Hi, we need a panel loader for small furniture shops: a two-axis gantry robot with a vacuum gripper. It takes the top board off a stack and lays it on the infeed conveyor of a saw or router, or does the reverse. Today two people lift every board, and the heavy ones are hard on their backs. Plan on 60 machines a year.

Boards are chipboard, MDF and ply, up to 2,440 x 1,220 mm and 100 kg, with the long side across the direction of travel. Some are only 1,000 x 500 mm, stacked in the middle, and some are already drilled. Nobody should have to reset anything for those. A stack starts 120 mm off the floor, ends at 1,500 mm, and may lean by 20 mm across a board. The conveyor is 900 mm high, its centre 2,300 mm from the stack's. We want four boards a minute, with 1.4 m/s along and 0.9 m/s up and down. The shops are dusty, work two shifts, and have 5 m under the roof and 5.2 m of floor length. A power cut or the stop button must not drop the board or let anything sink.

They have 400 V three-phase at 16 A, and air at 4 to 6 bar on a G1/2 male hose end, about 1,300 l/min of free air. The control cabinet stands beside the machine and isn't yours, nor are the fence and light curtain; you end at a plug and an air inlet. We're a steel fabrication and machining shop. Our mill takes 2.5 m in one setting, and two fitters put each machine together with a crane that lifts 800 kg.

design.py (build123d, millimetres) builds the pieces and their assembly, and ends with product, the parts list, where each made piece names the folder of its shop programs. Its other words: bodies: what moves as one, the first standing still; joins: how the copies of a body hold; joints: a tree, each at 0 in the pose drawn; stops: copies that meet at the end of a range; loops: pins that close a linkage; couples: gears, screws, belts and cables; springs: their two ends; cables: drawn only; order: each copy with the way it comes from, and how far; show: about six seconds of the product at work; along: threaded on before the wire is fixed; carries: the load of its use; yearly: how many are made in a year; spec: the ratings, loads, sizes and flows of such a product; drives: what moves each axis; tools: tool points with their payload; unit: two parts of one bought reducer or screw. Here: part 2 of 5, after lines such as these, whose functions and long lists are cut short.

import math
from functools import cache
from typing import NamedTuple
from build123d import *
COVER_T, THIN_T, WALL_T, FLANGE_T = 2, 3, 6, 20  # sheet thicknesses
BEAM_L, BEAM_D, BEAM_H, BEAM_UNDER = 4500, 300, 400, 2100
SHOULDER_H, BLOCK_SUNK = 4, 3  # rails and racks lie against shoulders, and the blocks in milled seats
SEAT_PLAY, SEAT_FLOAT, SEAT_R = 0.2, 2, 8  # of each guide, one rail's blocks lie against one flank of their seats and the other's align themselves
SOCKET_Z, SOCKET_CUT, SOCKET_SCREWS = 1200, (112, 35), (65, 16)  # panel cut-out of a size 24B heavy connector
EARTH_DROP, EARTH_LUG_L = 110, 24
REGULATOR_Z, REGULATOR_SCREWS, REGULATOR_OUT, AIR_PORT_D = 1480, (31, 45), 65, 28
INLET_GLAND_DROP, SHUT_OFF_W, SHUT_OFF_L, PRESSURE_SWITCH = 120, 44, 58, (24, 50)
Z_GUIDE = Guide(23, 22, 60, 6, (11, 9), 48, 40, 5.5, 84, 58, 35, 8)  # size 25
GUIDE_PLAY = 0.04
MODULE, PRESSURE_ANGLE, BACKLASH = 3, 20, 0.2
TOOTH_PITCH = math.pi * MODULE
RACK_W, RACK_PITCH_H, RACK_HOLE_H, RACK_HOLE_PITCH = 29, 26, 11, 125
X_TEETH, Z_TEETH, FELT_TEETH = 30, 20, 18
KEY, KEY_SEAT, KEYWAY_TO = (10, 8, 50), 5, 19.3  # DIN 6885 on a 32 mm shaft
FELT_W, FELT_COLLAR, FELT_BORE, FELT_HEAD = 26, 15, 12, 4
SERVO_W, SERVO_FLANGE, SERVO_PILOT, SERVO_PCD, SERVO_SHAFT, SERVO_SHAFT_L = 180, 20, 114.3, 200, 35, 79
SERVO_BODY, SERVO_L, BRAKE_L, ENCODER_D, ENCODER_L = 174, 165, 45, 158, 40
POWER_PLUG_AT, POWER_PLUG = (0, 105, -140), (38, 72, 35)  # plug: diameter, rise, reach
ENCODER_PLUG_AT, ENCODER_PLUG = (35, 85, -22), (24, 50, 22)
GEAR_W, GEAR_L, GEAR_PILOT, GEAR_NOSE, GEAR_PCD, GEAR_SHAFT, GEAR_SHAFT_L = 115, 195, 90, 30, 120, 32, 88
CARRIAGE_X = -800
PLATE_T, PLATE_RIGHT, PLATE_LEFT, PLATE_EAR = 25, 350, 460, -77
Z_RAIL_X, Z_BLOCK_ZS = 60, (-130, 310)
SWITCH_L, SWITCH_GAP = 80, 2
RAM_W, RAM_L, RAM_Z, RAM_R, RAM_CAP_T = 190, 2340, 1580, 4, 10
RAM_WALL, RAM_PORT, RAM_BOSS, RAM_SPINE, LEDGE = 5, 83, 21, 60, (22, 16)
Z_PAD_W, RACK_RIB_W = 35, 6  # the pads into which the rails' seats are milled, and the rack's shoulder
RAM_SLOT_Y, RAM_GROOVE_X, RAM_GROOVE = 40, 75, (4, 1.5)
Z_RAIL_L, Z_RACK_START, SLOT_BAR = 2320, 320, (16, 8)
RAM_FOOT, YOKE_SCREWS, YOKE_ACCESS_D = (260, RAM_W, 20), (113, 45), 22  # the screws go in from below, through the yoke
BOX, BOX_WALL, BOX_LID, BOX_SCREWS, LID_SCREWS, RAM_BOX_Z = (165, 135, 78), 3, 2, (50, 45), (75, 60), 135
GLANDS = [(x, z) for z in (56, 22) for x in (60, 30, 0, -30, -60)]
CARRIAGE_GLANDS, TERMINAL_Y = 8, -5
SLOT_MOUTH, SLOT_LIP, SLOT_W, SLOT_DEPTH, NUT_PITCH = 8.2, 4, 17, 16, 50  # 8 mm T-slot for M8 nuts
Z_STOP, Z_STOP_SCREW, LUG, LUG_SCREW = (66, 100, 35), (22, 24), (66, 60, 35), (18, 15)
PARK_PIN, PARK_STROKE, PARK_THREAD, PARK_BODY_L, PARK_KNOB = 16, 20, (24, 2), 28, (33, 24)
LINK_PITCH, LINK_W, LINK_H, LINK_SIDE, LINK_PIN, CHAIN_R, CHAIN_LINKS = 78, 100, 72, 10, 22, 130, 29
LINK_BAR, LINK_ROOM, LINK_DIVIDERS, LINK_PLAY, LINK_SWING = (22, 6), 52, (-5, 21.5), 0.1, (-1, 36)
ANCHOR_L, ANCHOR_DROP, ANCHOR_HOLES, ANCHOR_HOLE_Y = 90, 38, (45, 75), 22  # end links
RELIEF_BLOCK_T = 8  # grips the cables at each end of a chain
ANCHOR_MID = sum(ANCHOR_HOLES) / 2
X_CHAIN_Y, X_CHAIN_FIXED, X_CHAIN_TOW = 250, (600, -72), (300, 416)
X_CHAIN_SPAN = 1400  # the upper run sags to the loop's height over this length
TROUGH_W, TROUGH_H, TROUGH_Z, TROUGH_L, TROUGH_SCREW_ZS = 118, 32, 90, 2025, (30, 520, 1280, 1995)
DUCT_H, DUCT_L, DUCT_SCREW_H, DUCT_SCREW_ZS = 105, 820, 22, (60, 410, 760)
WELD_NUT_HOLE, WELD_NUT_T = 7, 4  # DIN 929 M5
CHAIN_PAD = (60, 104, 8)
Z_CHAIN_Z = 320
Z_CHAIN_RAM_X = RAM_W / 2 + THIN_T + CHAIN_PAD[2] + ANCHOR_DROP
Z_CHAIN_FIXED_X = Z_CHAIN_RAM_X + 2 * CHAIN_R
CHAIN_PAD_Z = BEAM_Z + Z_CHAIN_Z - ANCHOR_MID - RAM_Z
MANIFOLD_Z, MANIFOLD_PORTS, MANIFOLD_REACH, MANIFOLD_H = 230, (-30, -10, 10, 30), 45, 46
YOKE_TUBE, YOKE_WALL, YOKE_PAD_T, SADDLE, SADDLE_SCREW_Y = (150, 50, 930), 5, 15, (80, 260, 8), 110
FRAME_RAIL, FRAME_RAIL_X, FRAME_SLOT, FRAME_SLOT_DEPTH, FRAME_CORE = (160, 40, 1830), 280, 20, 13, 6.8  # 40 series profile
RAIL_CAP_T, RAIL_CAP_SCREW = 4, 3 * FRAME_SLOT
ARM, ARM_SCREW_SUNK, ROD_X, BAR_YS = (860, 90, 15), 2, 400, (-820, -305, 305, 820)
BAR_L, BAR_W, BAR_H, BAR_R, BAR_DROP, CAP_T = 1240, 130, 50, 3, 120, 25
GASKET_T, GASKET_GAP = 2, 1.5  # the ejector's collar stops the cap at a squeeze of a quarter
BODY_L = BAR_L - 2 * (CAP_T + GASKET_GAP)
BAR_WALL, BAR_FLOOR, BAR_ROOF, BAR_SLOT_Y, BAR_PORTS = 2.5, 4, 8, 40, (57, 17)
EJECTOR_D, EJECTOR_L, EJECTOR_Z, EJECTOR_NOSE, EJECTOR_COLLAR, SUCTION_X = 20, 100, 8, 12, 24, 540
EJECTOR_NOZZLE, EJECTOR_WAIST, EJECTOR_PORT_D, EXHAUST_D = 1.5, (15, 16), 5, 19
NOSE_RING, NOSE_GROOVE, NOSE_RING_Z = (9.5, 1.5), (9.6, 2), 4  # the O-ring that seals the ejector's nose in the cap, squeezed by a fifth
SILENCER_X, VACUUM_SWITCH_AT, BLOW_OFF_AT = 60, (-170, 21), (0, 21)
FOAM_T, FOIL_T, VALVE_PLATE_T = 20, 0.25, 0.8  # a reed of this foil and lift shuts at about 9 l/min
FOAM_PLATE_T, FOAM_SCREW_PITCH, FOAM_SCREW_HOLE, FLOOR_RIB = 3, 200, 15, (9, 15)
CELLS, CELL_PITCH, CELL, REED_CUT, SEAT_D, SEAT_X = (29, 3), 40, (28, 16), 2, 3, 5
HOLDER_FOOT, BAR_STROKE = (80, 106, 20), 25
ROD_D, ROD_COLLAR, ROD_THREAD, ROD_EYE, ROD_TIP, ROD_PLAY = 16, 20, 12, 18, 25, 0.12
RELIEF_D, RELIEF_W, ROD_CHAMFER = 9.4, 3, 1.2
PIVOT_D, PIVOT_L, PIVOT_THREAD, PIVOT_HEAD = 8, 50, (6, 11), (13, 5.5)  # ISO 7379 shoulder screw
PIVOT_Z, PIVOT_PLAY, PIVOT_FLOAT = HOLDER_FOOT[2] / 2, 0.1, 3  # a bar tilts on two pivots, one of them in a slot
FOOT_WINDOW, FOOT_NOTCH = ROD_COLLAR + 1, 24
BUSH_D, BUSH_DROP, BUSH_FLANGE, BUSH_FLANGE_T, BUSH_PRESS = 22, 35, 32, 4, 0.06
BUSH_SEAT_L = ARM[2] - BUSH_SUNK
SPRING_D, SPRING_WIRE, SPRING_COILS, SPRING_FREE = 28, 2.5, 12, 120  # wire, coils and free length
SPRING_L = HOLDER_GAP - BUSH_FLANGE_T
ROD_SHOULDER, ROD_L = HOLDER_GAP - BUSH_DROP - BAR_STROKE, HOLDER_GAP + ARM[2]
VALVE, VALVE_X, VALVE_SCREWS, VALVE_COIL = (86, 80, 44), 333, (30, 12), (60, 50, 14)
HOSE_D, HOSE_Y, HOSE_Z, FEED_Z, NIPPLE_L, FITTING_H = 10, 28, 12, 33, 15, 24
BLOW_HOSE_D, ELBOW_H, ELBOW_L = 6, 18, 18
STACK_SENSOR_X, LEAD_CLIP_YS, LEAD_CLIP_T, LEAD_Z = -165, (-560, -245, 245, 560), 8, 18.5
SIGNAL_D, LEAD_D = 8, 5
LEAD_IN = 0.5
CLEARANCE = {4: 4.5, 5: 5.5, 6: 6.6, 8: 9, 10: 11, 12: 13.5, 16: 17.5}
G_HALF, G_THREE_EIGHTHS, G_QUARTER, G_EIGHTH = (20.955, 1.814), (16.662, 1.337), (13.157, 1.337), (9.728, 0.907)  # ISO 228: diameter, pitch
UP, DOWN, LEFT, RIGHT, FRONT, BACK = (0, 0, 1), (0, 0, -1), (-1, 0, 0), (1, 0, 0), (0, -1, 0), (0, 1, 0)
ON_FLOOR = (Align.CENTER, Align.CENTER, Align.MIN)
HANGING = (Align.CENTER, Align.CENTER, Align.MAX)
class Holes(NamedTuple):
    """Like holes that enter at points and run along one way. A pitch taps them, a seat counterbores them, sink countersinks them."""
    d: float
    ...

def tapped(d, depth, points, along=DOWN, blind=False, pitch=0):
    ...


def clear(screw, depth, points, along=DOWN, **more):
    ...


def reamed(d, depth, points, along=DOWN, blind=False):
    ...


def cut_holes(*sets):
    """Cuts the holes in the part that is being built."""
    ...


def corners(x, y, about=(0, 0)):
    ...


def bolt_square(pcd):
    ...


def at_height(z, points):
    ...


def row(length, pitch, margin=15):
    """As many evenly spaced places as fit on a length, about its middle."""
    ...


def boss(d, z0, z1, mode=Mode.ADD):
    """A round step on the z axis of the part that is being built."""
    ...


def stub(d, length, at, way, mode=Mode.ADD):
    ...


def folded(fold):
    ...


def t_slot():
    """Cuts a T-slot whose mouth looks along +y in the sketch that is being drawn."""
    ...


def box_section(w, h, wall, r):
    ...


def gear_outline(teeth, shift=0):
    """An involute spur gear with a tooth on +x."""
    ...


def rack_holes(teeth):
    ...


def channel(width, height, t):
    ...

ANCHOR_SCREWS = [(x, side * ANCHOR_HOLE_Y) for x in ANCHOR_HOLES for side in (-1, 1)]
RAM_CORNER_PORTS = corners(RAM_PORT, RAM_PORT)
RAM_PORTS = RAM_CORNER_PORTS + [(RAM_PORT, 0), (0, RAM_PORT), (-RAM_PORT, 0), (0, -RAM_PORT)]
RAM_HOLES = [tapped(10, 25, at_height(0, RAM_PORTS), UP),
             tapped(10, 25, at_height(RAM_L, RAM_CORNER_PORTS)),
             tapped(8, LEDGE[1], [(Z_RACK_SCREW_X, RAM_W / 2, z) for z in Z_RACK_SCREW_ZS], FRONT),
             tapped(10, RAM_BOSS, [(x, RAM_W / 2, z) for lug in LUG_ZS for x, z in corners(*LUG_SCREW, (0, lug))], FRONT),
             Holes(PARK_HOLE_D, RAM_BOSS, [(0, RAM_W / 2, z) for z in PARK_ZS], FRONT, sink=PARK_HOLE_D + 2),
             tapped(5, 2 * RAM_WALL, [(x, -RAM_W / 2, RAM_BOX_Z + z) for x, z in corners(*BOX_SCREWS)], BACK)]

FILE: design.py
def ram_section():
    """The ram's extrusion as milled: a seat between two shoulders for each rail, a ledge and a shoulder for the rack, slots and eight screw ports."""
    half = RAM_W / 2
    slots = [Location((x, half), 0) for x in (-Z_RAIL_X, Z_RAIL_X)]
    slots += [Location((side * half, y), -90 * side) for side in (-1, 1) for y in (-RAM_SLOT_Y, RAM_SLOT_Y)]
    with BuildSketch(mode=Mode.PRIVATE) as hollow:
        Rectangle(RAM_W - 2 * RAM_WALL, RAM_W - 2 * RAM_WALL)
        with Locations(*slots):
            Rectangle(SLOT_W + 12, 2 * RAM_BOSS, mode=Mode.SUBTRACT)
        with Locations(*corners(half, half)):
            Rectangle(2 * RAM_BOSS, 2 * RAM_BOSS, mode=Mode.SUBTRACT)
        with PolarLocations(half, 4):
            Rectangle(2 * RAM_BOSS, 19, mode=Mode.SUBTRACT)
        with Locations((0, half)):
            Rectangle(RAM_SPINE, 2 * RAM_BOSS, mode=Mode.SUBTRACT)
        with Locations((-BOX_SCREWS[0], -half), (BOX_SCREWS[0], -half)):
            Rectangle(14, 4 * RAM_WALL, mode=Mode.SUBTRACT)
        fillet(hollow.vertices(), 1.5)
    with BuildSketch(mode=Mode.PRIVATE) as section:
        Rectangle(RAM_W, RAM_W)
        fillet(section.vertices().sort_by_distance((-half, half))[1:], RAM_R)
        with Locations((-half, half)):
            Rectangle(*LEDGE, align=Align.MAX)
            Rectangle(RACK_RIB_W, SHOULDER_H, align=Align.MIN)
        with Locations(*slots[:2]):
            Rectangle(Z_PAD_W, BLOCK_SUNK + SHOULDER_H, align=(Align.CENTER, Align.MIN))
            Rectangle(SLOT_MOUTH, BLOCK_SUNK, align=(Align.CENTER, Align.MIN), mode=Mode.SUBTRACT)
            with Locations((SEAT_PLAY / 2, BLOCK_SUNK)):
                Rectangle(Z_GUIDE.rail_w + SEAT_PLAY, SHOULDER_H, align=(Align.CENTER, Align.MIN), mode=Mode.SUBTRACT)
        add(hollow.sketch, mode=Mode.SUBTRACT)
        with Locations(*slots):
            t_slot()
        with Locations(*RAM_PORTS):
            Circle(RAM_HOLES[0].drill_d / 2, mode=Mode.SUBTRACT)
        with Locations((-RAM_GROOVE_X, -half), (RAM_GROOVE_X, -half)):
            Rectangle(RAM_GROOVE[0], 2 * RAM_GROOVE[1], mode=Mode.SUBTRACT)
    return section.sketch


def make_ram():
    with BuildPart() as ram:
        extrude(ram_section(), amount=RAM_L, dir=UP)
        cut_holes(*RAM_HOLES)
    return ram.part


RAM_CAP_HOLES = [clear(10, RAM_CAP_T, at_height(RAM_CAP_T, RAM_CORNER_PORTS), seat=(18, 6))]


def make_ram_cap():
    with BuildPart() as cap:
        with BuildSketch():
            RectangleRounded(RAM_W, RAM_W, RAM_R)
        extrude(amount=RAM_CAP_T)
        cut_holes(*RAM_CAP_HOLES)
    return cap.part


YOKE_DOWELS = [(side * YOKE_SCREWS[0], 0) for side in (-1, 1)]
RAM_FOOT_HOLES = [tapped(10, RAM_FOOT[2], at_height(RAM_FOOT[2], corners(*YOKE_SCREWS))),
                  reamed(10, RAM_FOOT[2], at_height(RAM_FOOT[2], YOKE_DOWELS)),
                  clear(10, RAM_FOOT[2], at_height(0, RAM_PORTS), UP, seat=(18, 11))]


def make_ram_foot():
    with BuildPart() as foot:
        with BuildSketch():
            RectangleRounded(*RAM_FOOT[:2], 8)
        extrude(amount=RAM_FOOT[2])
        cut_holes(*RAM_FOOT_HOLES)
    return foot.part


SLOT_BAR_HOLES = [tapped(6, SLOT_BAR[1], [(x, 0, SLOT_BAR[1]) for x in row(Z_RAIL_L, Z_GUIDE.pitch)])]


def make_slot_bar():
    with BuildPart() as bar:
        Box(Z_RAIL_L, *SLOT_BAR, align=ON_FLOOR)
        cut_holes(*SLOT_BAR_HOLES)
    return bar.part


LUG_HOLES = [clear(10, LUG[2], at_height(LUG[2], corners(*LUG_SCREW)), seat=(18, 11))]


def make_catch_lug():
    with BuildPart() as lug:
        Box(*LUG, align=ON_FLOOR)
        cut_holes(*LUG_HOLES)
    return lug.part


TROUGH_FOLD = channel(TROUGH_W, TROUGH_H, THIN_T)
TROUGH_NUT_ZS = [TROUGH_Z + z for z in TROUGH_SCREW_ZS] + [MANIFOLD_Z, CHAIN_PAD_Z]
TROUGH_HOLES = [Holes(WELD_NUT_HOLE, THIN_T, [(side * TROUGH_W / 2, DUCT_SCREW_H, z) for z in DUCT_SCREW_ZS], (-side, 0, 0)) for side in (-1, 1)]


def make_chain_trough():
    with BuildPart() as trough:
        extrude(folded(TROUGH_FOLD), amount=TROUGH_L, dir=UP)
        cut_holes(clear(8, THIN_T, [(side * RAM_SLOT_Y, 0, z - TROUGH_Z) for z in TROUGH_NUT_ZS for side in (-1, 1)], BACK), *TROUGH_HOLES)
    return trough.part


DUCT_W = TROUGH_W + 2 * COVER_T + 0.2
DUCT_FOLD = channel(DUCT_W, DUCT_H - 2 * THIN_T, COVER_T)


def make_duct_cover():
    with BuildPart() as duct:
        extrude(folded(DUCT_FOLD), amount=DUCT_L, dir=UP)
        cut_holes(Holes(6, DUCT_W, [(DUCT_W / 2, DUCT_H - DUCT_SCREW_H, z) for z in DUCT_SCREW_ZS], LEFT))
    return duct.part


CHAIN_PAD_HOLES = [clear(8, CHAIN_PAD[2], [(0, side * RAM_SLOT_Y, CHAIN_PAD[2]) for side in (-1, 1)], sink=18),
                   tapped(6, CHAIN_PAD[2], [(x - ANCHOR_MID, y, CHAIN_PAD[2]) for x, y in ANCHOR_SCREWS])]


def make_chain_pad():
    with BuildPart() as pad:
        Box(*CHAIN_PAD, align=ON_FLOOR)
        cut_holes(*CHAIN_PAD_HOLES)
    return pad.part


# ---------------------------------------------------------------- gripper frame

YOKE_TUBE_HOLES = [Holes(YOKE_ACCESS_D, YOKE_TUBE[1], at_height(YOKE_TUBE[1] / 2, corners(*YOKE_SCREWS))),
                   Holes(14, YOKE_WALL, [(STACK_SENSOR_X, 0, -YOKE_TUBE[1] / 2)], UP),
                   Holes(10, YOKE_WALL, at_height(YOKE_TUBE[1] / 2, YOKE_DOWELS), reamed=True),
                   tapped(12, YOKE_WALL, [(STACK_SENSOR_X, 0, YOKE_TUBE[1] / 2)], pitch=1)]


def make_yoke_tube():
    with BuildPart() as tube:
        extrude(Plane.YZ * box_section(*YOKE_TUBE[:2], YOKE_WALL, 2 * YOKE_WALL), amount=YOKE_TUBE[2] / 2, both=True)
        cut_holes(*YOKE_TUBE_HOLES)
    return tube.part


def make_yoke_end():
    with BuildPart() as plate:
        with BuildSketch():
            RectangleRounded(*YOKE_TUBE[:2], 2 * YOKE_WALL)
        extrude(amount=THIN_T)
    return plate.part


YOKE_PAD_HOLES = [clear(10, YOKE_PAD_T, at_height(YOKE_PAD_T, corners(*YOKE_SCREWS))), reamed(10, YOKE_PAD_T, at_height(YOKE_PAD_T, YOKE_DOWELS))]


def make_yoke_pad():
    with BuildPart() as pad:
        with BuildSketch():
            RectangleRounded(*RAM_FOOT[:2], 8)
        extrude(amount=YOKE_PAD_T)
        cut_holes(*YOKE_PAD_HOLES)
    return pad.part


SADDLE_HOLES = [clear(8, SADDLE[2], at_height(SADDLE[2], corners(FRAME_SLOT, SADDLE_SCREW_Y)))]


def make_saddle():
    with BuildPart() as saddle:
        Box(*SADDLE, align=ON_FLOOR)
        cut_holes(*SADDLE_HOLES)
    return saddle.part


def frame_section():
    w, h, _ = FRAME_RAIL
    cores = row(w, 2 * FRAME_SLOT)
    with BuildSketch(mode=Mode.PRIVATE) as section:
        RectangleRounded(w, h, 4)
        with Locations(*[Location((x, side * h / 2), 90 - 90 * side) for x in cores for side in (-1, 1)],
                       *[Location((side * w / 2, 0), -90 * side) for side in (-1, 1)]):
            Rectangle(SLOT_MOUTH, 2 * SLOT_LIP, mode=Mode.SUBTRACT)
            Polygon((SLOT_W / 2, -SLOT_LIP), (-SLOT_W / 2, -SLOT_LIP), (-SLOT_W / 2, -8.5), (-4, -FRAME_SLOT_DEPTH), (4, -FRAME_SLOT_DEPTH),
                    (SLOT_W / 2, -8.5), align=None, mode=Mode.SUBTRACT)
        with Locations(*[(x, 0) for x in cores]):
            Circle(FRAME_CORE / 2, mode=Mode.SUBTRACT)
        with Locations(*[(x + FRAME_SLOT, 0) for x in cores[:-1]]):
            RectangleRounded(17, h - 6, 2, mode=Mode.SUBTRACT)
            RectangleRounded(26, 13, 4, mode=Mode.SUBTRACT)
    return section.sketch


FRAME_RAIL_HOLES = [tapped(8, 20, [(side * RAIL_CAP_SCREW, 0, end * FRAME_RAIL[2] / 2) for side in (-1, 1)], (0, 0, -end)) for end in (-1, 1)]


def make_frame_rail():
    with BuildPart() as rail:
        extrude(frame_section(), amount=FRAME_RAIL[2] / 2, both=True)
        cut_holes(*FRAME_RAIL_HOLES)
    return rail.part


RAIL_CAP_HOLES = clear(8, RAIL_CAP_T, [(side * RAIL_CAP_SCREW, 0, RAIL_CAP_T) for side in (-1, 1)])


def make_rail_cap():
    with BuildPart() as cap:
        with BuildSketch():
            RectangleRounded(*FRAME_RAIL[:2], 4)
        extrude(amount=RAIL_CAP_T)
        cut_holes(RAIL_CAP_HOLES)
    return cap.part


ARM_SCREWS = [p for side in (-1, 1) for p in corners(FRAME_SLOT, NUT_PITCH / 2, (side * FRAME_RAIL_X, 0))]
ARM_HOLES = [clear(8, ARM[2], at_height(ARM[2], ARM_SCREWS), sink=18 + 2 * ARM_SCREW_SUNK),
             reamed(BUSH_D, ARM[2], [(side * ROD_X, 0, ARM[2]) for side in (-1, 1)]),
             tapped(5, ARM[2], at_height(ARM[2], corners(VALVE_X + VALVE_SCREWS[0], VALVE_SCREWS[1])))]


def make_cross_arm():
    with BuildPart() as arm:
        Box(*ARM, align=ON_FLOOR)
        cut_holes(*ARM_HOLES)
    return arm.part


def make_guide_bush():
    """Pressed in from below, so that the spring and the rod's collar push its flange against the cross arm."""
    with BuildPart() as bush:
        boss(BUSH_D, -BUSH_DROP, 0)
        boss(BUSH_FLANGE, -BUSH_FLANGE_T, 0)
        boss(BUSH_D + BUSH_PRESS, 0, BUSH_SEAT_L)
        ends = bush.edges().group_by(Axis.Z)
        chamfer(ends[0] + ends[-1], 1)
        cut_holes(reamed(ROD_D, BUSH_SEAT_L + BUSH_DROP, [(0, 0, -BUSH_DROP)], UP))
    return bush.part


ROD_EYE_HOLE = Holes(PIVOT_D + PIVOT_PLAY, ROD_COLLAR, [(0, ROD_COLLAR / 2, -PIVOT_Z)], FRONT, reamed=True)


def rod_blank():
    """The eye stands in the holder foot; the collar meets the bush at the end of the stroke."""
    with BuildPart(mode=Mode.PRIVATE) as rod:
        boss(ROD_COLLAR, -ROD_EYE, ROD_SHOULDER)
        boss(ROD_D - ROD_PLAY, ROD_SHOULDER, ROD_L)
        chamfer(rod.edges().group_by(Axis.Z)[-1], LEAD_IN)
        boss(RELIEF_D, ROD_L, ROD_L + RELIEF_W)
        boss(ROD_THREAD, ROD_L + RELIEF_W, ROD_L + ROD_TIP)
        ends = rod.edges().group_by(Axis.Z)
        chamfer(ends[0] + ends[-1], ROD_CHAMFER)
    return rod.part


def make_holder_rod():
    with BuildPart() as rod:
        add(rod_blank())
        cut_holes(ROD_EYE_HOLE)
    return rod.part


def make_slotted_rod():
    """Its slot takes up the tilt of the bar and any error in the distance of the two feet."""
    with BuildPart() as rod:
        add(rod_blank())
        with BuildSketch(Plane.XZ):
            with Locations((0, -PIVOT_Z)):
                SlotCenterToCenter(PIVOT_FLOAT, ROD_EYE_HOLE.d)
        extrude(amount=ROD_COLLAR, both=True, mode=Mode.SUBTRACT)
    return rod.part


def make_holder_spring():
    with BuildPart() as spring:
        with BuildSketch():
            Circle(SPRING_D / 2)
            Circle(SPRING_D / 2 - SPRING_WIRE, mode=Mode.SUBTRACT)
        extrude(amount=SPRING_L)
    return spring.part


HOLDER_SCREWS = corners(NUT_PITCH / 2, BAR_SLOT_Y)
HOLDER_FOOT_HOLES = [clear(8, HOLDER_FOOT[2], at_height(HOLDER_FOOT[2], HOLDER_SCREWS)), reamed(PIVOT_D, PIVOT_L, [(0, -PIVOT_L / 2, PIVOT_Z)], BACK)]


def make_holder_foot():
    with BuildPart() as foot:
        with BuildSketch():
            RectangleRounded(*HOLDER_FOOT[:2], 8)
            SlotCenterToCenter(PIVOT_FLOAT, FOOT_WINDOW, mode=Mode.SUBTRACT)
            with Locations((0, -PIVOT_L), (0, PIVOT_L)):
                RectangleRounded(FOOT_NOTCH, PIVOT_L, 4, mode=Mode.SUBTRACT)
        extrude(amount=HOLDER_FOOT[2])
        cut_holes(*HOLDER_FOOT_HOLES)
    return foot.part


# ---------------------------------------------------------------- vacuum bars

CELL_POINTS = [((i - (CELLS[0] - 1) / 2) * CELL_PITCH, (j - (CELLS[1] - 1) / 2) * CELL_PITCH) for j in range(CELLS[1]) for i in range(CELLS[0])]
FOAM_SCREWS = [(x, side * CELL_PITCH / 2) for side in (-1, 1) for x in row(BODY_L, FOAM_SCREW_PITCH)]
BAR_HOLES = [Holes(SEAT_D, BAR_FLOOR, [(x + SEAT_X, y, -BAR_H / 2) for x, y in CELL_POINTS], UP),
             Holes(8, BAR_H / 2 + EJECTOR_Z, [(side * SUCTION_X, 0, -BAR_H / 2) for side in (-1, 1)], UP),
             tapped(G_THREE_EIGHTHS[0], 13, [(side * SILENCER_X, 0, BAR_H / 2) for side in (-1, 1)], pitch=G_THREE_EIGHTHS[1]),
             tapped(G_EIGHTH[0], BAR_ROOF, at_height(BAR_H / 2, [VACUUM_SWITCH_AT, BLOW_OFF_AT]), pitch=G_EIGHTH[1]),
             tapped(4, 10, at_height(-BAR_H / 2, FOAM_SCREWS), UP, blind=True),
             *[reamed(EJECTOR_D, EJECTOR_L + 5, [(side * BODY_L / 2, 0, EJECTOR_Z)], (-side, 0, 0), blind=True) for side in (-1, 1)],
             *[tapped(5, 14, [(side * BODY_L / 2, y, z) for y, z in corners(*BAR_PORTS)], (-side, 0, 0)) for side in (-1, 1)]]


def bar_section():
    """A vacuum chamber round a tube that holds the ejectors and leads off their exhaust."""
    slots = [(side * BAR_SLOT_Y, BAR_H / 2) for side in (-1, 1)]
    with BuildSketch(mode=Mode.PRIVATE) as chamber:
        Rectangle(BAR_W - 2 * BAR_WALL, BAR_H - 2 * BAR_FLOOR)
        with Locations(*slots):
            Rectangle(SLOT_W + 2 * BAR_WALL, 2 * (SLOT_DEPTH + BAR_WALL), mode=Mode.SUBTRACT)
        with Locations((0, BAR_H / 2)):
            Rectangle(2 * BAR_SLOT_Y, 2 * BAR_ROOF, mode=Mode.SUBTRACT)
        with Locations(*corners(BAR_W / 2, BAR_H / 2)):
            Rectangle(28, 26, mode=Mode.SUBTRACT)
        with Locations(*[(side * CELL_PITCH / 2, -BAR_H / 2) for side in (-1, 1)]):
            Rectangle(*FLOOR_RIB, align=(Align.CENTER, Align.MIN), mode=Mode.SUBTRACT)
        with Locations((0, EJECTOR_Z)):
            Rectangle(EJECTOR_D + 6, BAR_H, align=(Align.CENTER, Align.MIN), mode=Mode.SUBTRACT)
            Circle(EJECTOR_D / 2 + 3, mode=Mode.SUBTRACT)
        fillet([v for v in chamber.vertices() if abs(v.X) > EJECTOR_D or v.Y > EJECTOR_Z + 1], 1)
    with BuildSketch(mode=Mode.PRIVATE) as section:
        RectangleRounded(BAR_W, BAR_H, BAR_R)
        add(chamber.sketch, mode=Mode.SUBTRACT)
        with Locations(*slots):
            t_slot()
        with Locations((0, EJECTOR_Z)):
            Circle(EXHAUST_D / 2, mode=Mode.SUBTRACT)
        with Locations(*corners(*BAR_PORTS)):
            Circle(BAR_HOLES[-1].drill_d / 2, mode=Mode.SUBTRACT)
        with Locations(*corners(BAR_W / 2, BAR_PORTS[1] - 2)):
            Circle(1.5, mode=Mode.SUBTRACT)
    return section.sketch


def make_bar_body():
    with BuildPart() as body:
        extrude(Plane.YZ * bar_section(), amount=BODY_L / 2, both=True)
        cut_holes(*BAR_HOLES)
    return body.part


CAP_HOLES = [clear(5, CAP_T, at_height(CAP_T, corners(*BAR_PORTS)), seat=(10, 6)),
             reamed(EJECTOR_NOSE, 17, [(0, EJECTOR_Z, 0)], UP, blind=True),
             tapped(G_QUARTER[0], 10, [(0, BAR_H / 2, CAP_T / 2)], FRONT, blind=True, pitch=G_QUARTER[1])]


def make_end_cap():
    """Leads the air from the fitting on its top into the ejector's nose."""
    with BuildPart() as cap:
        with BuildSketch():
            RectangleRounded(BAR_W, BAR_H, BAR_R)
        extrude(amount=CAP_T)
        cut_holes(*CAP_HOLES)
    return cap.part


def make_cap_gasket():
    with BuildPart() as gasket:
        with BuildSketch():
            RectangleRounded(BAR_W, BAR_H, BAR_R)
            with Locations(*corners(*BAR_PORTS)):
                Circle(CLEARANCE[5] / 2, mode=Mode.SUBTRACT)
            with Locations((0, EJECTOR_Z)):
                Circle(EJECTOR_COLLAR / 2 + 0.5, mode=Mode.SUBTRACT)
        extrude(amount=GASKET_T)
    return gasket.part


def make_cell_sheet(thickness, screw_hole=CLEARANCE[4]):
    with BuildPart() as sheet:
        with BuildSketch():
            RectangleRounded(BAR_L, BAR_W, BAR_R)
            with GridLocations(CELL_PITCH, CELL_PITCH, *CELLS):
                SlotOverall(*CELL, mode=Mode.SUBTRACT)
            with Locations(*FOAM_SCREWS):
                Circle(screw_hole / 2, mode=Mode.SUBTRACT)
        extrude(amount=thickness)
    return sheet.part


def make_valve_plate():
    """Its windows give the reeds their lift."""
    return make_cell_sheet(VALVE_PLATE_T)


def make_reed_foil():
    """The rush of air through an uncovered cell draws its reed up against the seat hole in the bar's floor."""
    with BuildSketch() as cut:
        SlotOverall(*CELL)
        SlotOverall(CELL[0] - 2 * REED_CUT, CELL[1] - 2 * REED_CUT, mode=Mode.SUBTRACT)
        with Locations((-CELL[0] / 2, 0)):
            Rectangle(CELL[0], 2 * REED_CUT, mode=Mode.SUBTRACT)
    with BuildPart() as foil:
        with BuildSketch():
            RectangleRounded(BAR_L, BAR_W, BAR_R)
            with GridLocations(CELL_PITCH, CELL_PITCH, *CELLS):
                add(cut.sketch, mode=Mode.SUBTRACT)
            with Locations(*FOAM_SCREWS):
                Circle(CLEARANCE[4] / 2, mode=Mode.SUBTRACT)
        extrude(amount=FOIL_T)
    return foil.part


def make_foam_plate():
    """Carries the foam and clamps the loose reed foil; unscrewed, it takes the foam with it and frees the reeds for cleaning."""
    return make_cell_sheet(FOAM_PLATE_T)


def make_foam_strip():
    return make_cell_sheet(FOAM_T, FOAM_SCREW_HOLE)


# ---------------------------------------------------------------- bought guides and drives

def rail_section(guide, play=0):
    w, h, waist = guide.rail_w / 2 + play, guide.rail_h, 3.5
    half = [(w - LEAD_IN, 0), (w, LEAD_IN), (w, h - 16), (w - waist, h - 13), (w - waist, h - 10), (w, h - 7), (w, h - 2), (w - 2, h + play)]
    with BuildSketch(Plane.YZ, mode=Mode.PRIVATE) as section:
        Polygon(*half, *[(-y, z) for y, z in half[::-1]], align=None)
    return section.sketch


def make_rail(guide, length):
    with BuildPart() as rail:
        extrude(rail_section(guide), amount=length / 2 - LEAD_IN, both=True)
        ends = rail.faces().sort_by(Axis.X)
        extrude([ends[0], ends[-1]], amount=LEAD_IN, taper=30)
        cut_holes(clear(guide.screw, guide.rail_h, [(x, 0, guide.rail_h) for x in row(length, guide.pitch)], seat=guide.seat))
    return rail.part


def block_holes(guide):
    return tapped(guide.screw, guide.tap, at_height(guide.height, corners(guide.holes / 2, guide.holes / 2)))


def make_block(guide):
    """Steel body, end caps with seals, and a grease nipple."""
    with BuildPart() as block:
        with Locations((0, 0, guide.gap)):
            Box(guide.body_l, guide.block_w, guide.height - guide.gap, align=ON_FLOOR)
            Box(guide.block_l, guide.block_w - 2, guide.height - guide.gap - 2, align=ON_FLOOR)
        chamfer(block.edges().filter_by(Axis.X).group_by(Axis.Z)[-1], 0.8)
        extrude(rail_section(guide, GUIDE_PLAY), amount=guide.block_l, both=True, mode=Mode.SUBTRACT)
        stub(8, 12, (guide.block_l / 2, 0, guide.height - 9), RIGHT)
        cut_holes(block_holes(guide))
    return block.part


def make_rack(teeth):
    """The pitch line lies on x, from the middle of a gap; the teeth point to -y."""
    slope = math.tan(math.radians(PRESSURE_ANGLE))
    mouth, floor = TOOTH_PITCH / 4 + MODULE * slope, TOOTH_PITCH / 4 - 1.25 * MODULE * slope
    with BuildPart() as rack:
        with BuildSketch():
            with Locations((0, -MODULE)):
                Rectangle(teeth * TOOTH_PITCH, RACK_PITCH_H + MODULE, align=Align.MIN)
            with Locations(*[(k * TOOTH_PITCH, 0) for k in range(teeth + 1)]):
                Polygon((-mouth, -MODULE), (mouth, -MODULE), (floor, 1.25 * MODULE), (-floor, 1.25 * MODULE), align=None, mode=Mode.SUBTRACT)
        extrude(amount=RACK_W)
        cut_holes(clear(8, RACK_W, [(x, RACK_PITCH_H - RACK_HOLE_H, RACK_W) for x in rack_holes(teeth)], seat=(15, 9)))
    return rack.part


UNIT_PLAY = 0.06
ROTOR_D, ROTOR_ZS = 98, (-140, -30)
GEAR_HOLES = [tapped(8, 18, at_height(0, bolt_square(GEAR_PCD))), tapped(12, SERVO_FLANGE, at_height(-GEAR_L, bolt_square(SERVO_PCD)), UP)]
CARRIER_D, CARRIER_ZS, OUTPUT_JOURNAL, SUN_D, INPUT_D, INPUT_ZS = 90, (-85, -30), 40, 12, 60, (-186, -105)
PLUG_THREAD_L = 10


def make_servo_case():
    """The flange face lies on z = 0 and the shaft points to +z."""
    with BuildPart() as case:
        with BuildSketch():
            RectangleRounded(SERVO_W, SERVO_W, 8)
        extrude(amount=-SERVO_FLANGE)
        with BuildSketch(Plane.XY.offset(-SERVO_FLANGE)) as body:
            RegularPolygon(SERVO_BODY / 2, 8, major_radius=False, rotation=22.5)
            fillet(body.vertices(), 20)
            with PolarLocations(SERVO_BODY / 2, 3, 180, 270), GridLocations(0, 20, 1, 3):
                Rectangle(8, 6, mode=Mode.SUBTRACT)
        extrude(amount=SERVO_FLANGE - SERVO_L)
        boss(SERVO_PILOT - 0.03, 0, 4)
        chamfer(case.edges().group_by(Axis.Z)[-1], LEAD_IN)
        stub(POWER_PLUG[0] + 4, 25, POWER_PLUG_AT, FRONT)
        stub(POWER_PLUG[0] - 8, PLUG_THREAD_L, POWER_PLUG_AT, BACK)
        boss(ROTOR_D + 2, ROTOR_ZS[0] - UNIT_PLAY, ROTOR_ZS[1] + UNIT_PLAY, Mode.SUBTRACT)
        boss(SERVO_SHAFT + UNIT_PLAY, -SERVO_L, 4, Mode.SUBTRACT)
        cut_holes(clear(12, SERVO_FLANGE, at_height(0, bolt_square(SERVO_PCD))))
    return case.part


def make_servo_rotor(tail):
    with BuildPart() as rotor:
        boss(SERVO_SHAFT, -SERVO_L - tail - 15, SERVO_SHAFT_L)
        chamfer(rotor.edges().group_by(Axis.Z)[-1], 1)
        boss(ROTOR_D, *ROTOR_ZS)
        with Locations((SERVO_SHAFT / 2 - 1, 0, 45)):
            Box(8, 10, 60)  # DIN 6885 key
    return rotor.part


def make_servo_brake():
    with BuildPart() as brake:
        boss(ENCODER_D + 8, -BRAKE_L, 0)
        boss(SERVO_SHAFT + 1, -BRAKE_L, 0, Mode.SUBTRACT)
    return brake.part


def make_servo_encoder():
    with BuildPart() as encoder:
        boss(ENCODER_D, -ENCODER_L, 0)
        fillet(encoder.edges().group_by(Axis.Z)[0], 12)
        boss(90, -ENCODER_L, 2 - ENCODER_L, Mode.SUBTRACT)
        stub(ENCODER_PLUG[0] + 4, 30, ENCODER_PLUG_AT, FRONT)
        stub(ENCODER_PLUG[0] - 8, PLUG_THREAD_L, ENCODER_PLUG_AT, BACK)
        boss(SERVO_SHAFT + 1, -16, 0, Mode.SUBTRACT)
    return encoder.part


def make_plug(d, rise, reach):
    """A keyed elbow plug with a coupling nut; its cable leaves along +x."""
    with BuildPart() as plug:
        boss(d - 6, 0, rise + d / 2)
        fillet(plug.edges().group_by(Axis.Z)[-1], d / 8)
        boss(d, 0, 18)
        stub(d - 12, reach, (0, 0, rise), RIGHT)
        boss(d - 8, 0, PLUG_THREAD_L + 2, Mode.SUBTRACT)
    return plug.part


def make_gearbox_case():
    """The mounting face lies on z = 0 and the output points to +z."""
    with BuildPart() as case:
        boss(GEAR_PILOT - 0.03, 0, GEAR_NOSE)
        chamfer(case.edges().group_by(Axis.Z)[-1], 1)
        boss(GEAR_W - 3, INPUT_ZS[1], 0)
        for width, top, bottom in ((GEAR_W, 0, -24), (130, INPUT_ZS[1], -GEAR_L), (SERVO_W, SERVO_FLANGE - GEAR_L, -GEAR_L)):
            with BuildSketch(Plane.XY.offset(top)):
                RectangleRounded(width, width, 8)
            extrude(amount=bottom - top)
        boss(OUTPUT_JOURNAL + UNIT_PLAY, CARRIER_ZS[1], GEAR_NOSE, Mode.SUBTRACT)
        boss(CARRIER_D + 2, CARRIER_ZS[0] - UNIT_PLAY, CARRIER_ZS[1] + UNIT_PLAY, Mode.SUBTRACT)
        boss(INPUT_D + UNIT_PLAY, INPUT_ZS[0] - UNIT_PLAY, INPUT_ZS[1] + UNIT_PLAY, Mode.SUBTRACT)
        boss(INPUT_D - 12, -GEAR_L, CARRIER_ZS[0], Mode.SUBTRACT)
        cut_holes(reamed(SERVO_PILOT, 5, [(0, 0, -GEAR_L)], UP)._replace(sink=0), *GEAR_HOLES)
    return case.part


KEY_Z = (GEAR_NOSE + GEAR_SHAFT_L) / 2
OUTPUT_HOLE = tapped(8, 22, [(0, 0, GEAR_SHAFT_L)])


def make_gearbox_output():
    with BuildPart() as shaft:
        boss(CARRIER_D, *CARRIER_ZS)
        boss(OUTPUT_JOURNAL, CARRIER_ZS[1], GEAR_NOSE + 1)
        boss(GEAR_SHAFT - 0.02, GEAR_NOSE, GEAR_SHAFT_L)
        chamfer(shaft.edges().group_by(Axis.Z)[-1], 1)
        with BuildSketch(Plane((GEAR_SHAFT / 2 - KEY_SEAT, 0, KEY_Z), UP, RIGHT)):
            SlotOverall(KEY[2], KEY[0])
        extrude(amount=KEY[1], mode=Mode.SUBTRACT)
        boss(SUN_D + 1, CARRIER_ZS[0], -49, Mode.SUBTRACT)
        cut_holes(OUTPUT_HOLE)
    return shaft.part


def make_gearbox_input():
    with BuildPart() as hub:
        boss(INPUT_D, *INPUT_ZS)
        boss(SUN_D, INPUT_ZS[1], -50)
        cut_holes(reamed(SERVO_SHAFT, 72, [(0, 0, INPUT_ZS[0])], UP))
        with Locations((SERVO_SHAFT / 2 - 1, 0, INPUT_ZS[0])):
            Box(8.6, 10, 72, align=ON_FLOOR, mode=Mode.SUBTRACT)
    return hub.part


def make_key():
    with BuildPart() as key:
        with BuildSketch():
            SlotOverall(KEY[2], KEY[0])
        extrude(amount=KEY[1])
    return key.part


FELT_AXLE_L = FELT_COLLAR + FELT_W + FELT_HEAD
FELT_AXLE_HOLES = [tapped(6, 10, [(0, 0, FELT_AXLE_L)]), tapped(6, 10, [(0, 0, -PLATE_T)], UP)]


def make_felt_axle():
    with BuildPart() as axle:
        with BuildSketch():
            RegularPolygon(8.5, 6, major_radius=False)
        extrude(amount=FELT_COLLAR - 0.1)
        boss(10, -PLATE_T, 0)
        boss(FELT_BORE - 0.1, 0, FELT_AXLE_L)
        boss(18, FELT_AXLE_L - FELT_HEAD + 0.1, FELT_AXLE_L)
        boss(3, -PLATE_T, FELT_AXLE_L, Mode.SUBTRACT)
        stub(2, FELT_BORE, (0, 0, FELT_COLLAR + FELT_W / 2), RIGHT, Mode.SUBTRACT)
        cut_holes(*FELT_AXLE_HOLES)
    return axle.part


def make_felt_pinion():
    with BuildPart() as pinion:
        extrude(gear_outline(FELT_TEETH), amount=FELT_W, dir=UP)
        Hole(FELT_BORE / 2)
    return pinion.part


def make_lubricator():
    with BuildPart() as cartridge:
        boss(48, 10, 60)
        fillet(cartridge.edges().filter_by(GeomType.CIRCLE), 8)
        boss(16, 0, 10)
        boss(6, -8, 0)
    return cartridge.part


def make_oil_plug():
    with BuildPart() as plug:
        boss(10, 0, 3)
        boss(6, -8, 0)
        hexagon(3, -1, 3, Mode.SUBTRACT)
    return plug.part


PARK_COLLAR = (19, 4)


def make_park_plunger():
    with BuildPart() as body:
        boss(PARK_THREAD[0], -Z_STOP[2], 0)
        chamfer(body.edges().group_by(Axis.Z)[0], 1)
        hexagon(27, 0, PARK_BODY_L)
        boss(PARK_PIN + UNIT_PLAY, -Z_STOP[2], PARK_BODY_L, Mode.SUBTRACT)
        boss(PARK_COLLAR[0] + 1, 0, PARK_STROKE + PARK_COLLAR[1], Mode.SUBTRACT)
    return body.part

def make_park_pin():
    """Drawn back, in its rest position."""
    knob = PARK_BODY_L + PARK_STROKE
    with BuildPart() as pin:
        boss(PARK_PIN, -Z_STOP[2], knob)
        chamfer(pin.edges().group_by(Axis.Z)[0], 1)
        boss(PARK_COLLAR[0], PARK_STROKE, PARK_STROKE + PARK_COLLAR[1])
        boss(PARK_PIN + 6, knob, knob + PARK_KNOB[1] / 2)
        boss(PARK_KNOB[0], knob + PARK_KNOB[1] / 2, knob + PARK_KNOB[1])
        fillet(pin.edges().group_by(Axis.Z)[-1], 5)
    return pin.part


def make_buffer(d, length, stud):
    with BuildPart() as buffer:
        boss(d, 0, length)
        fillet(buffer.edges().group_by(Axis.Z)[-1], d / 6)
        boss(stud, -20, 0)
    return buffer.part


# ---------------------------------------------------------------- bought drag chain

def link_side(start, end, outer_at=None, inner_at=None):
    """Adds both side plates of a link: a web from start to end, with a half-thick eye outside, inside or both."""
    outside, inside = LINK_W / 2, LINK_W / 2 - LINK_SIDE
    lap = LINK_SIDE / 2 - LINK_PLAY
    for side in (-1, 1):
        with Locations(((start + end) / 2, side * (outside + inside) / 2, 0)):
            Box(end - start, LINK_SIDE, LINK_H)
        for x, face, other, way, play in ((outer_at, outside, inside, -side, 2 * LINK_PLAY), (inner_at, inside, outside, side, 0)):
            if x is not None:
                stub(LINK_H + 1, LINK_SIDE - lap, (x, side * other, 0), (0, -way, 0), Mode.SUBTRACT)
                stub(LINK_H, lap, (x, side * face, 0), (0, way, 0))
                stub(LINK_PIN + play, LINK_SIDE, (x, side * face, 0), (0, way, 0), Mode.SUBTRACT)


LINK_SHOULDER = 14


def make_chain_link():
    with BuildPart() as link:
        link_side(LINK_SHOULDER, LINK_PITCH - LINK_SHOULDER, 0, LINK_PITCH)
        with Locations(*[(LINK_PITCH / 2, 0, side * (LINK_ROOM + LINK_BAR[1]) / 2) for side in (-1, 1)]):
            Box(LINK_BAR[0], LINK_W - 2 * LINK_SIDE, LINK_BAR[1])
        with Locations(*[(LINK_PITCH / 2, y, 0) for y in LINK_DIVIDERS]):
            Box(12, 2, LINK_ROOM)
    return link.part


def make_chain_anchor(way):
    """An end link, with its eye at the origin and its foot toward way along x."""
    with BuildPart() as anchor:
        link_side(*sorted((way * LINK_SHOULDER, way * ANCHOR_L)), *((0, None) if way > 0 else (None, 0)))
        with Locations((way * ANCHOR_MID, 0, -ANCHOR_DROP)):
            Box(2 * (ANCHOR_L - ANCHOR_MID), LINK_W, LINK_BAR[1], align=ON_FLOOR)
        cut_holes(clear(6, LINK_BAR[1], [(way * x, y, -ANCHOR_DROP) for x, y in ANCHOR_SCREWS], UP))
    return anchor.part


def make_strain_relief(lanes):
    with BuildPart() as block:
        Box(RELIEF_BLOCK_T, LINK_W - 2 * LINK_SIDE, 2 * (ANCHOR_DROP - LINK_BAR[1]))
        cut_holes(*[Holes(d, RELIEF_BLOCK_T, [(RELIEF_BLOCK_T / 2, y, 0)], LEFT) for d, y in lanes])
    return block.part


def make_chain_pin():
    with BuildPart() as pin:
        boss(LINK_PIN, -LINK_SIDE, 0)
    return pin.part


# ---------------------------------------------------------------- bought electrics and pneumatics

def gland_holes(count):
    return tapped(16, BOX_WALL, [(x, -BOX[1] / 2, z) for x, z in GLANDS[:count]], BACK, pitch=1.5)


LID_HOLES = tapped(4, 12, at_height(BOX[2], corners(*LID_SCREWS)))


def make_terminal_box(glands):
    with BuildPart() as box:
        with BuildSketch():
            RectangleRounded(*BOX[:2], 4)
        extrude(amount=BOX[2])
        with BuildSketch(Plane.XY.offset(BOX_WALL)):
            Rectangle(BOX[0] - 2 * BOX_WALL, BOX[1] - 2 * BOX_WALL)
            with Locations(*corners(*LID_SCREWS)):
                Rectangle(10, 10, mode=Mode.SUBTRACT)
        extrude(amount=BOX[2], mode=Mode.SUBTRACT)
        cut_holes(clear(5, BOX_WALL, at_height(BOX_WALL, corners(*BOX_SCREWS))), gland_holes(glands), LID_HOLES)
    return box.part


def make_box_lid():
    with BuildPart() as lid:
        with BuildSketch():
            RectangleRounded(*BOX[:2], 4)
        extrude(amount=BOX_LID)
        cut_holes(clear(4, BOX_LID, at_height(BOX_LID, corners(*LID_SCREWS))))
    return lid.part


def make_terminal_module():
    """Two tiers of plug-in terminals on a carrier plate."""
    with BuildPart() as module:
        Box(136, 106, 1, align=ON_FLOOR)
        with Locations((0, TERMINAL_Y + 20, 0)):
            Box(136, 24, 66, align=ON_FLOOR)
        with Locations(*[(x, TERMINAL_Y + 4, z) for x, z in GLANDS]):
            Box(16, 8, 14)
        cut_holes(clear(5, 1, at_height(1, corners(*BOX_SCREWS))))
    return module.part


def make_gland(cable):
    with BuildPart() as gland:
        with BuildSketch():
            RegularPolygon(10, 6, major_radius=False)
        extrude(amount=5)
        boss(19, 5, 24)
        fillet(gland.edges().group_by(Axis.Z)[-1], 4)
        boss(16, -8, 0)
        Hole(cable / 2 + 0.1)
    return gland.part


def make_grommet(hole, wall, gap=0):
    """With a gap it is open toward -y, and goes in round cables that are already laid."""
    with BuildPart() as grommet:
        with BuildSketch(Plane.XZ):
            with Locations((hole / 2, -wall / 2)):
                RectangleRounded(6, wall + 4, 1.5)
                Rectangle(6, wall, align=(Align.MIN, Align.CENTER), mode=Mode.SUBTRACT)
        revolve(axis=Axis.Z)
        if gap:
            Box(gap, hole, hole, align=(Align.CENTER, Align.MAX, Align.CENTER), mode=Mode.SUBTRACT)
    return grommet.part


def make_earth_lug():
    with BuildPart() as lug:
        boss(12, 0, 1)
        Box(5, EARTH_LUG_L / 2 + 2, 1, align=(Align.CENTER, Align.MIN, Align.MIN))
        stub(6, EARTH_LUG_L / 2, (0, EARTH_LUG_L, 3.2), FRONT)
        Hole(3.2)
    return lug.part


def make_lead_clip():
    """Its eye holds three leads over the middle of a frame rail; the screw goes into the outer slot."""
    with BuildPart() as clip:
        with BuildSketch(Plane.XZ):
            with Locations((-FRAME_SLOT / 2, 0)):
                Rectangle(FRAME_SLOT + 24, LEAD_CLIP_T, align=(Align.CENTER, Align.MIN))
            with Locations((-FRAME_SLOT, 0)):
                RectangleRounded(24, LEAD_Z + 6, 4, align=(Align.CENTER, Align.MIN))
            with Locations((-FRAME_SLOT, LEAD_Z)):
                SlotOverall(19, LEAD_D + 1, mode=Mode.SUBTRACT)
        extrude(amount=8, both=True)
        Hole(CLEARANCE[8] / 2)
    return clip.part


def make_sensor():
    """An M12 barrel; it senses at z = 0 and its cable leaves at the top."""
    with BuildPart() as sensor:
        boss(12, 0, SWITCH_L)
        chamfer(sensor.edges().filter_by(GeomType.CIRCLE), LEAD_IN)
    return sensor.part


SOCKET_DEPTH = 16


def make_base_socket():
    with BuildPart() as socket:
        for size, depth in (((142, 45), 4), ((118, 43), 29), ((SOCKET_CUT[0] - 2, SOCKET_CUT[1] - 2), -SOCKET_DEPTH)):
            with BuildSketch():
                RectangleRounded(*size, 4)
            extrude(amount=depth)
        with BuildSketch(Plane.XY.offset(29)):
            with GridLocations(18, 0, 6, 1):
                Rectangle(15, 33)
        extrude(amount=-18, mode=Mode.SUBTRACT)
        cut_holes(clear(4, 4, at_height(4, corners(*SOCKET_SCREWS))))
    return socket.part


REGULATOR_AXIS, REGULATOR_NOSE = 50, 20


def make_regulator():
    """Bracket on z = 0, knob toward +y, G1/2 inlet toward -x, and an outlet elbow that looks at the wall."""
    with BuildPart() as unit:
        with Locations((0, 15, 0)):
            Box(80, 84, 3, align=ON_FLOOR)
        Box(70, 56, REGULATOR_AXIS + 35, align=ON_FLOOR)
        stub(48, 100, (0, 0, REGULATOR_AXIS + 5), BACK)
        stub(62, 150, (0, 0, REGULATOR_AXIS), FRONT)
        stub(14, 170, (0, 0, REGULATOR_AXIS), FRONT)
        stub(42, 55, (0, 0, REGULATOR_AXIS), UP)
        stub(22, REGULATOR_OUT, (0, 0, REGULATOR_AXIS), RIGHT)
        stub(26, 45, (REGULATOR_OUT, 0, REGULATOR_NOSE), UP)
        stub(12, 35, (REGULATOR_OUT, 0, REGULATOR_NOSE), UP, Mode.SUBTRACT)
        stub(10, REGULATOR_OUT + 35, (-35, 0, REGULATOR_AXIS), RIGHT, Mode.SUBTRACT)
        cut_holes(REGULATOR_INLET, REGULATOR_TAP, clear(6, 3, [(side * REGULATOR_SCREWS[0], REGULATOR_SCREWS[1], 3) for side in (-1, 1)]))
    return unit.part


REGULATOR_INLET = tapped(G_HALF[0], 14, [(-35, 0, REGULATOR_AXIS)], RIGHT, pitch=G_HALF[1])
REGULATOR_TAP = tapped(G_EIGHTH[0], 10, [(REGULATOR_OUT, 0, REGULATOR_NOSE + 45)], pitch=G_EIGHTH[1])
AIR_INLET = tapped(G_HALF[0], 14, [(0, 0, SHUT_OFF_L)], pitch=G_HALF[1])  # ISO 228 G1/2
NIPPLE_THREAD_L = 11


def make_shut_off_valve():
    """Its nipple points to -z and its knob, with an eye for a padlock, to +x."""
    middle = SHUT_OFF_L - SHUT_OFF_W / 2
    with BuildPart() as valve:
        boss(G_HALF[0], -NIPPLE_THREAD_L, 0)
        hexagon(27, 0, SHUT_OFF_L - SHUT_OFF_W)
        with Locations((0, 0, middle)):
            Box(SHUT_OFF_W, SHUT_OFF_W, SHUT_OFF_W)
            Box(SHUT_OFF_W + 4, 8, 36, align=(Align.MIN, Align.CENTER, Align.CENTER))
        stub(38, 32, (0, 0, middle), RIGHT)
        stub(7, 8, (SHUT_OFF_W - 4, -4, middle), BACK, Mode.SUBTRACT)
        boss(13, -NIPPLE_THREAD_L, SHUT_OFF_L, Mode.SUBTRACT)
        cut_holes(AIR_INLET)
    return valve.part


def make_manifold():
    """One 16 mm push-in inlet toward +x, four 10 mm outlets toward -x."""
    with BuildPart() as manifold:
        Box(30, 100, 7, align=ON_FLOOR)
        Box(30, 60, MANIFOLD_H + 15, align=ON_FLOOR)
        with Locations((-20, 0, MANIFOLD_H)):
            Box(20, 80, 30)
        stub(24, MANIFOLD_REACH, (0, 0, MANIFOLD_H), RIGHT)
        for y in MANIFOLD_PORTS:
            stub(16, 25, (-MANIFOLD_REACH, y, MANIFOLD_H), RIGHT)
            stub(7, 25, (-MANIFOLD_REACH, y, MANIFOLD_H), RIGHT, Mode.SUBTRACT)
        stub(12, MANIFOLD_REACH + 20, (-20, 0, MANIFOLD_H), RIGHT, Mode.SUBTRACT)
        stub(14, 72, (-20, -36, MANIFOLD_H), BACK, Mode.SUBTRACT)
        cut_holes(clear(8, 7, [(0, side * RAM_SLOT_Y, 7) for side in (-1, 1)]))
    return manifold.part


def make_valve():
    """The inlet, one suction outlet and the blow-off outlet look to -x, the other suction outlet to +x."""
    with BuildPart() as valve:
        with BuildSketch():
            RectangleRounded(*VALVE[:2], 4)
        extrude(amount=VALVE[2])
        for way, y, z, hose in ((-1, 0, FEED_Z, HOSE_D), (-1, 0, HOSE_Z, HOSE_D), (1, HOSE_Y, HOSE_Z, HOSE_D), (-1, HOSE_Y, HOSE_Z, BLOW_HOSE_D)):
            stub(hose + 7, NIPPLE_L, (way * VALVE[0] / 2, y, z), (way, 0, 0))
            stub(0.7 * hose, NIPPLE_L, (way * VALVE[0] / 2, y, z), (way, 0, 0), Mode.SUBTRACT)
        cut_holes(clear(5, VALVE[2], [(VALVE_SCREWS[0], side * VALVE_SCREWS[1], VALVE[2]) for side in (-1, 1)], seat=(10, 6)))
    return valve.part


def make_valve_coil():
    with BuildPart() as coil:
        with BuildSketch():
            RectangleRounded(*VALVE_COIL[:2], 6)
        extrude(amount=VALVE_COIL[2])
        chamfer(coil.edges().group_by(Axis.Z)[-1], 2)
    return coil.part


def make_hose_clip():
    reach = HOSE_Y - VALVE_SCREWS[1]
    with BuildPart() as clip:
        Box(14, 2 * reach - 12, 3, align=ON_FLOOR)
        with Locations((0, reach, 0)):
            Box(14, 16, HOSE_Z, align=ON_FLOOR)
        stub(16, 14, (-7, reach, HOSE_Z), RIGHT)
        stub(HOSE_D + 0.4, 14, (-7, reach, HOSE_Z), RIGHT, Mode.SUBTRACT)
        Hole(CLEARANCE[5] / 2)
    return clip.part


PORT_THREAD_L = 7


def make_port_fitting(thread, flats, d, height, bore, bore_top):
    """What is screwed into an air port: a push-in fitting, a silencer, or a vacuum or pressure switch."""
    with BuildPart() as fitting:
        with BuildSketch():
            RegularPolygon(flats / 2, 6, major_radius=False)
        extrude(amount=8)
        boss(d, 8, height)
        chamfer(fitting.edges().group_by(Axis.Z)[-1], 1)
        boss(thread[0], -PORT_THREAD_L, 0)
        boss(bore, -PORT_THREAD_L, bore_top, Mode.SUBTRACT)
    return fitting.part


def make_blow_off_elbow():
    stem = make_port_fitting(G_EIGHTH, 14, 13.5, ELBOW_H + 8, 4, ELBOW_H + 3)
    with BuildPart() as elbow:
        add(stem)
        stub(12, ELBOW_L - 3, (3, 0, ELBOW_H), RIGHT)
        stub(3.6, ELBOW_L, (0, 0, ELBOW_H), RIGHT, Mode.SUBTRACT)
    return elbow.part


def make_ejector():
    """Air enters the nose and leaves through the diffuser. It draws on four ports in a ring groove, and so works at any angle in its seat."""
    suction = BODY_L / 2 - SUCTION_X
    with BuildPart() as ejector:
        boss(EJECTOR_D - 0.1, -EJECTOR_L, 0)
        boss(EJECTOR_COLLAR, 0, GASKET_GAP)
        boss(EJECTOR_NOSE - 0.1, 0, 7)
        ends = ejector.edges().group_by(Axis.Z)
        chamfer(ends[0] + ends[-1], 0.8)
        boss(7, 20 - suction, 7, Mode.SUBTRACT)
        boss(EJECTOR_NOZZLE, -suction, 0, Mode.SUBTRACT)
        boss(10, -EJECTOR_L, 6 - suction, Mode.SUBTRACT)
        with BuildSketch(Plane.XY.offset(-suction)):
            Circle(EJECTOR_D / 2)
            Circle(EJECTOR_WAIST[0] / 2, mode=Mode.SUBTRACT)
        extrude(amount=EJECTOR_WAIST[1] / 2, both=True, mode=Mode.SUBTRACT)
        for way in (LEFT, RIGHT, FRONT, BACK):
            stub(EJECTOR_PORT_D, EJECTOR_D / 2, Vector(0, 0, -suction) + Vector(way) * 3, way, Mode.SUBTRACT)
        with BuildSketch(Plane.XY.offset(NOSE_RING_Z)):
            Circle(EJECTOR_NOSE / 2)
            Circle(NOSE_GROOVE[0] / 2, mode=Mode.SUBTRACT)
        extrude(amount=NOSE_GROOVE[1] / 2, both=True, mode=Mode.SUBTRACT)
    return ejector.part


def make_o_ring(bore, cord):
    with BuildPart() as ring:
        Torus((bore + cord) / 2, cord / 2)
    return ring.part


# ---------------------------------------------------------------- standard fasteners

CAP_HEADS = {4: (7, 3), 5: (8.5, 4), 6: (10, 5), 8: (13, 6), 10: (16, 8), 12: (18, 10), 16: (24, 14)}  # diameter, key
BUTTON_HEADS = {4: (7.6, 2.2, 2.5), 5: (9.5, 2.75, 3), 8: (14, 4.4, 5), 10: (17.5, 5.5, 6)}  # diameter, height, key
FLATS = {6: 10, 8: 13, 12: 18, 20: 30}


def hexagon(flats, z0, z1, mode=Mode.ADD):
    with BuildSketch(Plane.XY.offset(z0), mode=Mode.PRIVATE) as outline:
        RegularPolygon(flats / 2, 6, major_radius=False)
    extrude(outline.sketch, amount=z1 - z0, mode=mode)


@cache
def make_cap_screw(d, length):
    with BuildPart() as screw:
        boss(CAP_HEADS[d][0], 0, d)
        chamfer(screw.edges().group_by(Axis.Z)[-1], d / 10)
        boss(d, -length, 0)
        hexagon(CAP_HEADS[d][1], 0.45 * d, d, Mode.SUBTRACT)
    return screw.part


@cache
def make_button_screw(d, length):
    head, height, key = BUTTON_HEADS[d]
    with BuildPart() as screw:
        with BuildSketch(Plane.XZ):
            with BuildLine():
                Polyline((0.65 * key, height), (0, height), (0, -length), (d / 2, -length), (d / 2, 0), (head / 2, 0), (head / 2, 0.15 * height))
                RadiusArc((0.65 * key, height), (head / 2, 0.15 * height), 0.6 * head)
            make_face()
        revolve(axis=Axis.Z)
        hexagon(key, 0.4 * height, height, Mode.SUBTRACT)
    return screw.part


@cache
def make_countersunk_screw(d, length):
    with BuildPart() as screw:
        Cone(d / 2, 1.12 * d, 0.62 * d, align=HANGING)
        boss(d, -length, 0)
        hexagon(BUTTON_HEADS[d][2], -0.44 * d, 0, Mode.SUBTRACT)
    return screw.part


def make_hex_screw(d, length, head):
    with BuildPart() as screw:
        hexagon(FLATS[d], 0, head)
        boss(d, -length, 0)
    return screw.part


def make_nut(d, height):
    with BuildPart() as nut:
        hexagon(FLATS[d], 0, height)
        Hole(d / 2)
    return nut.part


def make_weld_nut():
    with BuildPart() as nut:
        hexagon(10, 0, WELD_NUT_T)
        boss(WELD_NUT_HOLE - 0.1, -0.7, 0)
        Hole(2.5)
    return nut.part


def make_lock_nut(d, body, collar, height):
    with BuildPart() as nut:
        hexagon(FLATS[d], 0, body)
        boss(collar, body, height)
        Hole(d / 2)
    return nut.part


def make_pivot_screw():
    with BuildPart() as screw:
        boss(PIVOT_HEAD[0], 0, PIVOT_HEAD[1])
        boss(PIVOT_D - 0.02, -PIVOT_L, 0)
        ends = screw.edges().group_by(Axis.Z)
        chamfer(ends[0] + ends[-1], 0.3)
        boss(PIVOT_THREAD[0], -PIVOT_L - PIVOT_THREAD[1], 0)
        hexagon(4, 2, PIVOT_HEAD[1], Mode.SUBTRACT)
    return screw.part


def make_washer(bore, d, t):
    with BuildPart() as washer:
        boss(d, 0, t)
        Hole(bore / 2)
    return washer.part


def make_dowel(d, length):
    with BuildPart() as dowel:
        boss(d, 0, length)
        chamfer(dowel.edges().filter_by(GeomType.CIRCLE), d / 10)
    return dowel.part


NUT_T = 8


def slot_nut_holes(count):
    return tapped(8, NUT_T, [((k - (count - 1) / 2) * NUT_PITCH, 0, -SLOT_LIP) for k in range(count)])


def make_slot_nut(count):
    """It lies along x under the lips of a slot whose mouth is at z = 0."""
    with BuildPart() as nut:
        with Locations((0, 0, -SLOT_LIP)):
            Box(22 + (count - 1) * NUT_PITCH, SLOT_W - 1, NUT_T, align=HANGING)
        chamfer(nut.edges().filter_by(Axis.X).group_by(Axis.Z)[0], 3.5)
        cut_holes(slot_nut_holes(count))
    return nut.part


# ---------------------------------------------------------------- how the drag chains lie

def arc(x, z, r, start, end):
    return [(x + r * math.cos(a), z + r * math.sin(a)) for a in (math.radians(start + (end - start) * k / 60) for k in range(61))]


def pins_along(path):
    pins, k = [path[0]], 0
    while len(pins) <= CHAIN_LINKS:
        while math.dist(path[k + 1], pins[-1]) < LINK_PITCH:
            k += 1
        a, b, last = (complex(*p) for p in (path[k], path[k + 1], pins[-1]))
        way = (b - a) / abs(b - a)
        behind = (last - a) / way
        pin = a + way * (behind.real + math.sqrt(LINK_PITCH ** 2 - behind.imag ** 2))
        pins.append((pin.real, pin.imag))
    return pins


def rolled(path, axis, end, low, high):
    """The pins of a chain whose loop has rolled so far that the last pin lies at end."""
    for _ in range(36):
        loop = (low + high) / 2
        pins = pins_along(path(loop))
        low, high = (low, loop) if pins[-1][axis] > end else (loop, high)
    return pins


def x_chain(travel=0):
    (start, floor), end, top = X_CHAIN_FIXED, CARRIAGE_X + X_CHAIN_TOW[0] + travel, X_CHAIN_TOW[1]

    def path(loop):
        span = loop - end
        sag = (top - floor - 2 * CHAIN_R) * min(span / X_CHAIN_SPAN, 1) ** 1.5
        bend = arc(loop, (top - sag + floor) / 2, (top - sag - floor) / 2, -90, 90 - math.degrees(math.atan(1.5 * sag / span)))
        x, z = bend[-1]
        return [(start, floor), *bend, *[(end + (x - end) * k / 60, top - (top - z) * (k / 60) ** 1.5) for k in range(59, -1, -1)], (end - BEAM_L, top)]

    return rolled(path, 0, end, max(start, end) + 1, BEAM_L / 2)


def z_chain(travel=0):
    def path(loop):
        return [(Z_CHAIN_FIXED_X, Z_CHAIN_Z), *arc(Z_CHAIN_RAM_X + CHAIN_R, loop, CHAIN_R, 0, 180), (Z_CHAIN_RAM_X, -BEAM_L)]

    return rolled(path, 1, Z_CHAIN_Z + travel, Z_CHAIN_Z + 1, RAM_L)


def headings(pins, first):
    """The direction of each link in degrees, both end links included."""
    return [first, *[(math.degrees(math.atan2(b[1] - a[1], b[0] - a[0])) + 45) % 360 - 45 for a, b in zip(pins, pins[1:])], first + 180]


def link_places(frame, y, pins, first):
    return [frame * Location((x, y, z), (0, -h, 0)) for (x, z), h in zip(pins[:1] + pins, headings(pins, first))]


def link_bends(pins, first):
    ways = headings(pins, first)
    return [b - a for a, b in zip(ways, ways[1:])]


# ---------------------------------------------------------------- where each copy stands

def put(at, z_dir=UP, x_dir=None):
    return Location(Plane(at, x_dir or (UP if z_dir[0] else LEFT if z_dir == BACK else RIGHT), z_dir))


def on(frames, points=((0, 0, 0),), z_dir=UP, x_dir=None):
    """A place at each point of each frame."""
    return [frame * put(p, z_dir, x_dir) for frame in (frames if isinstance(frames, list) else [frames]) for p in points]
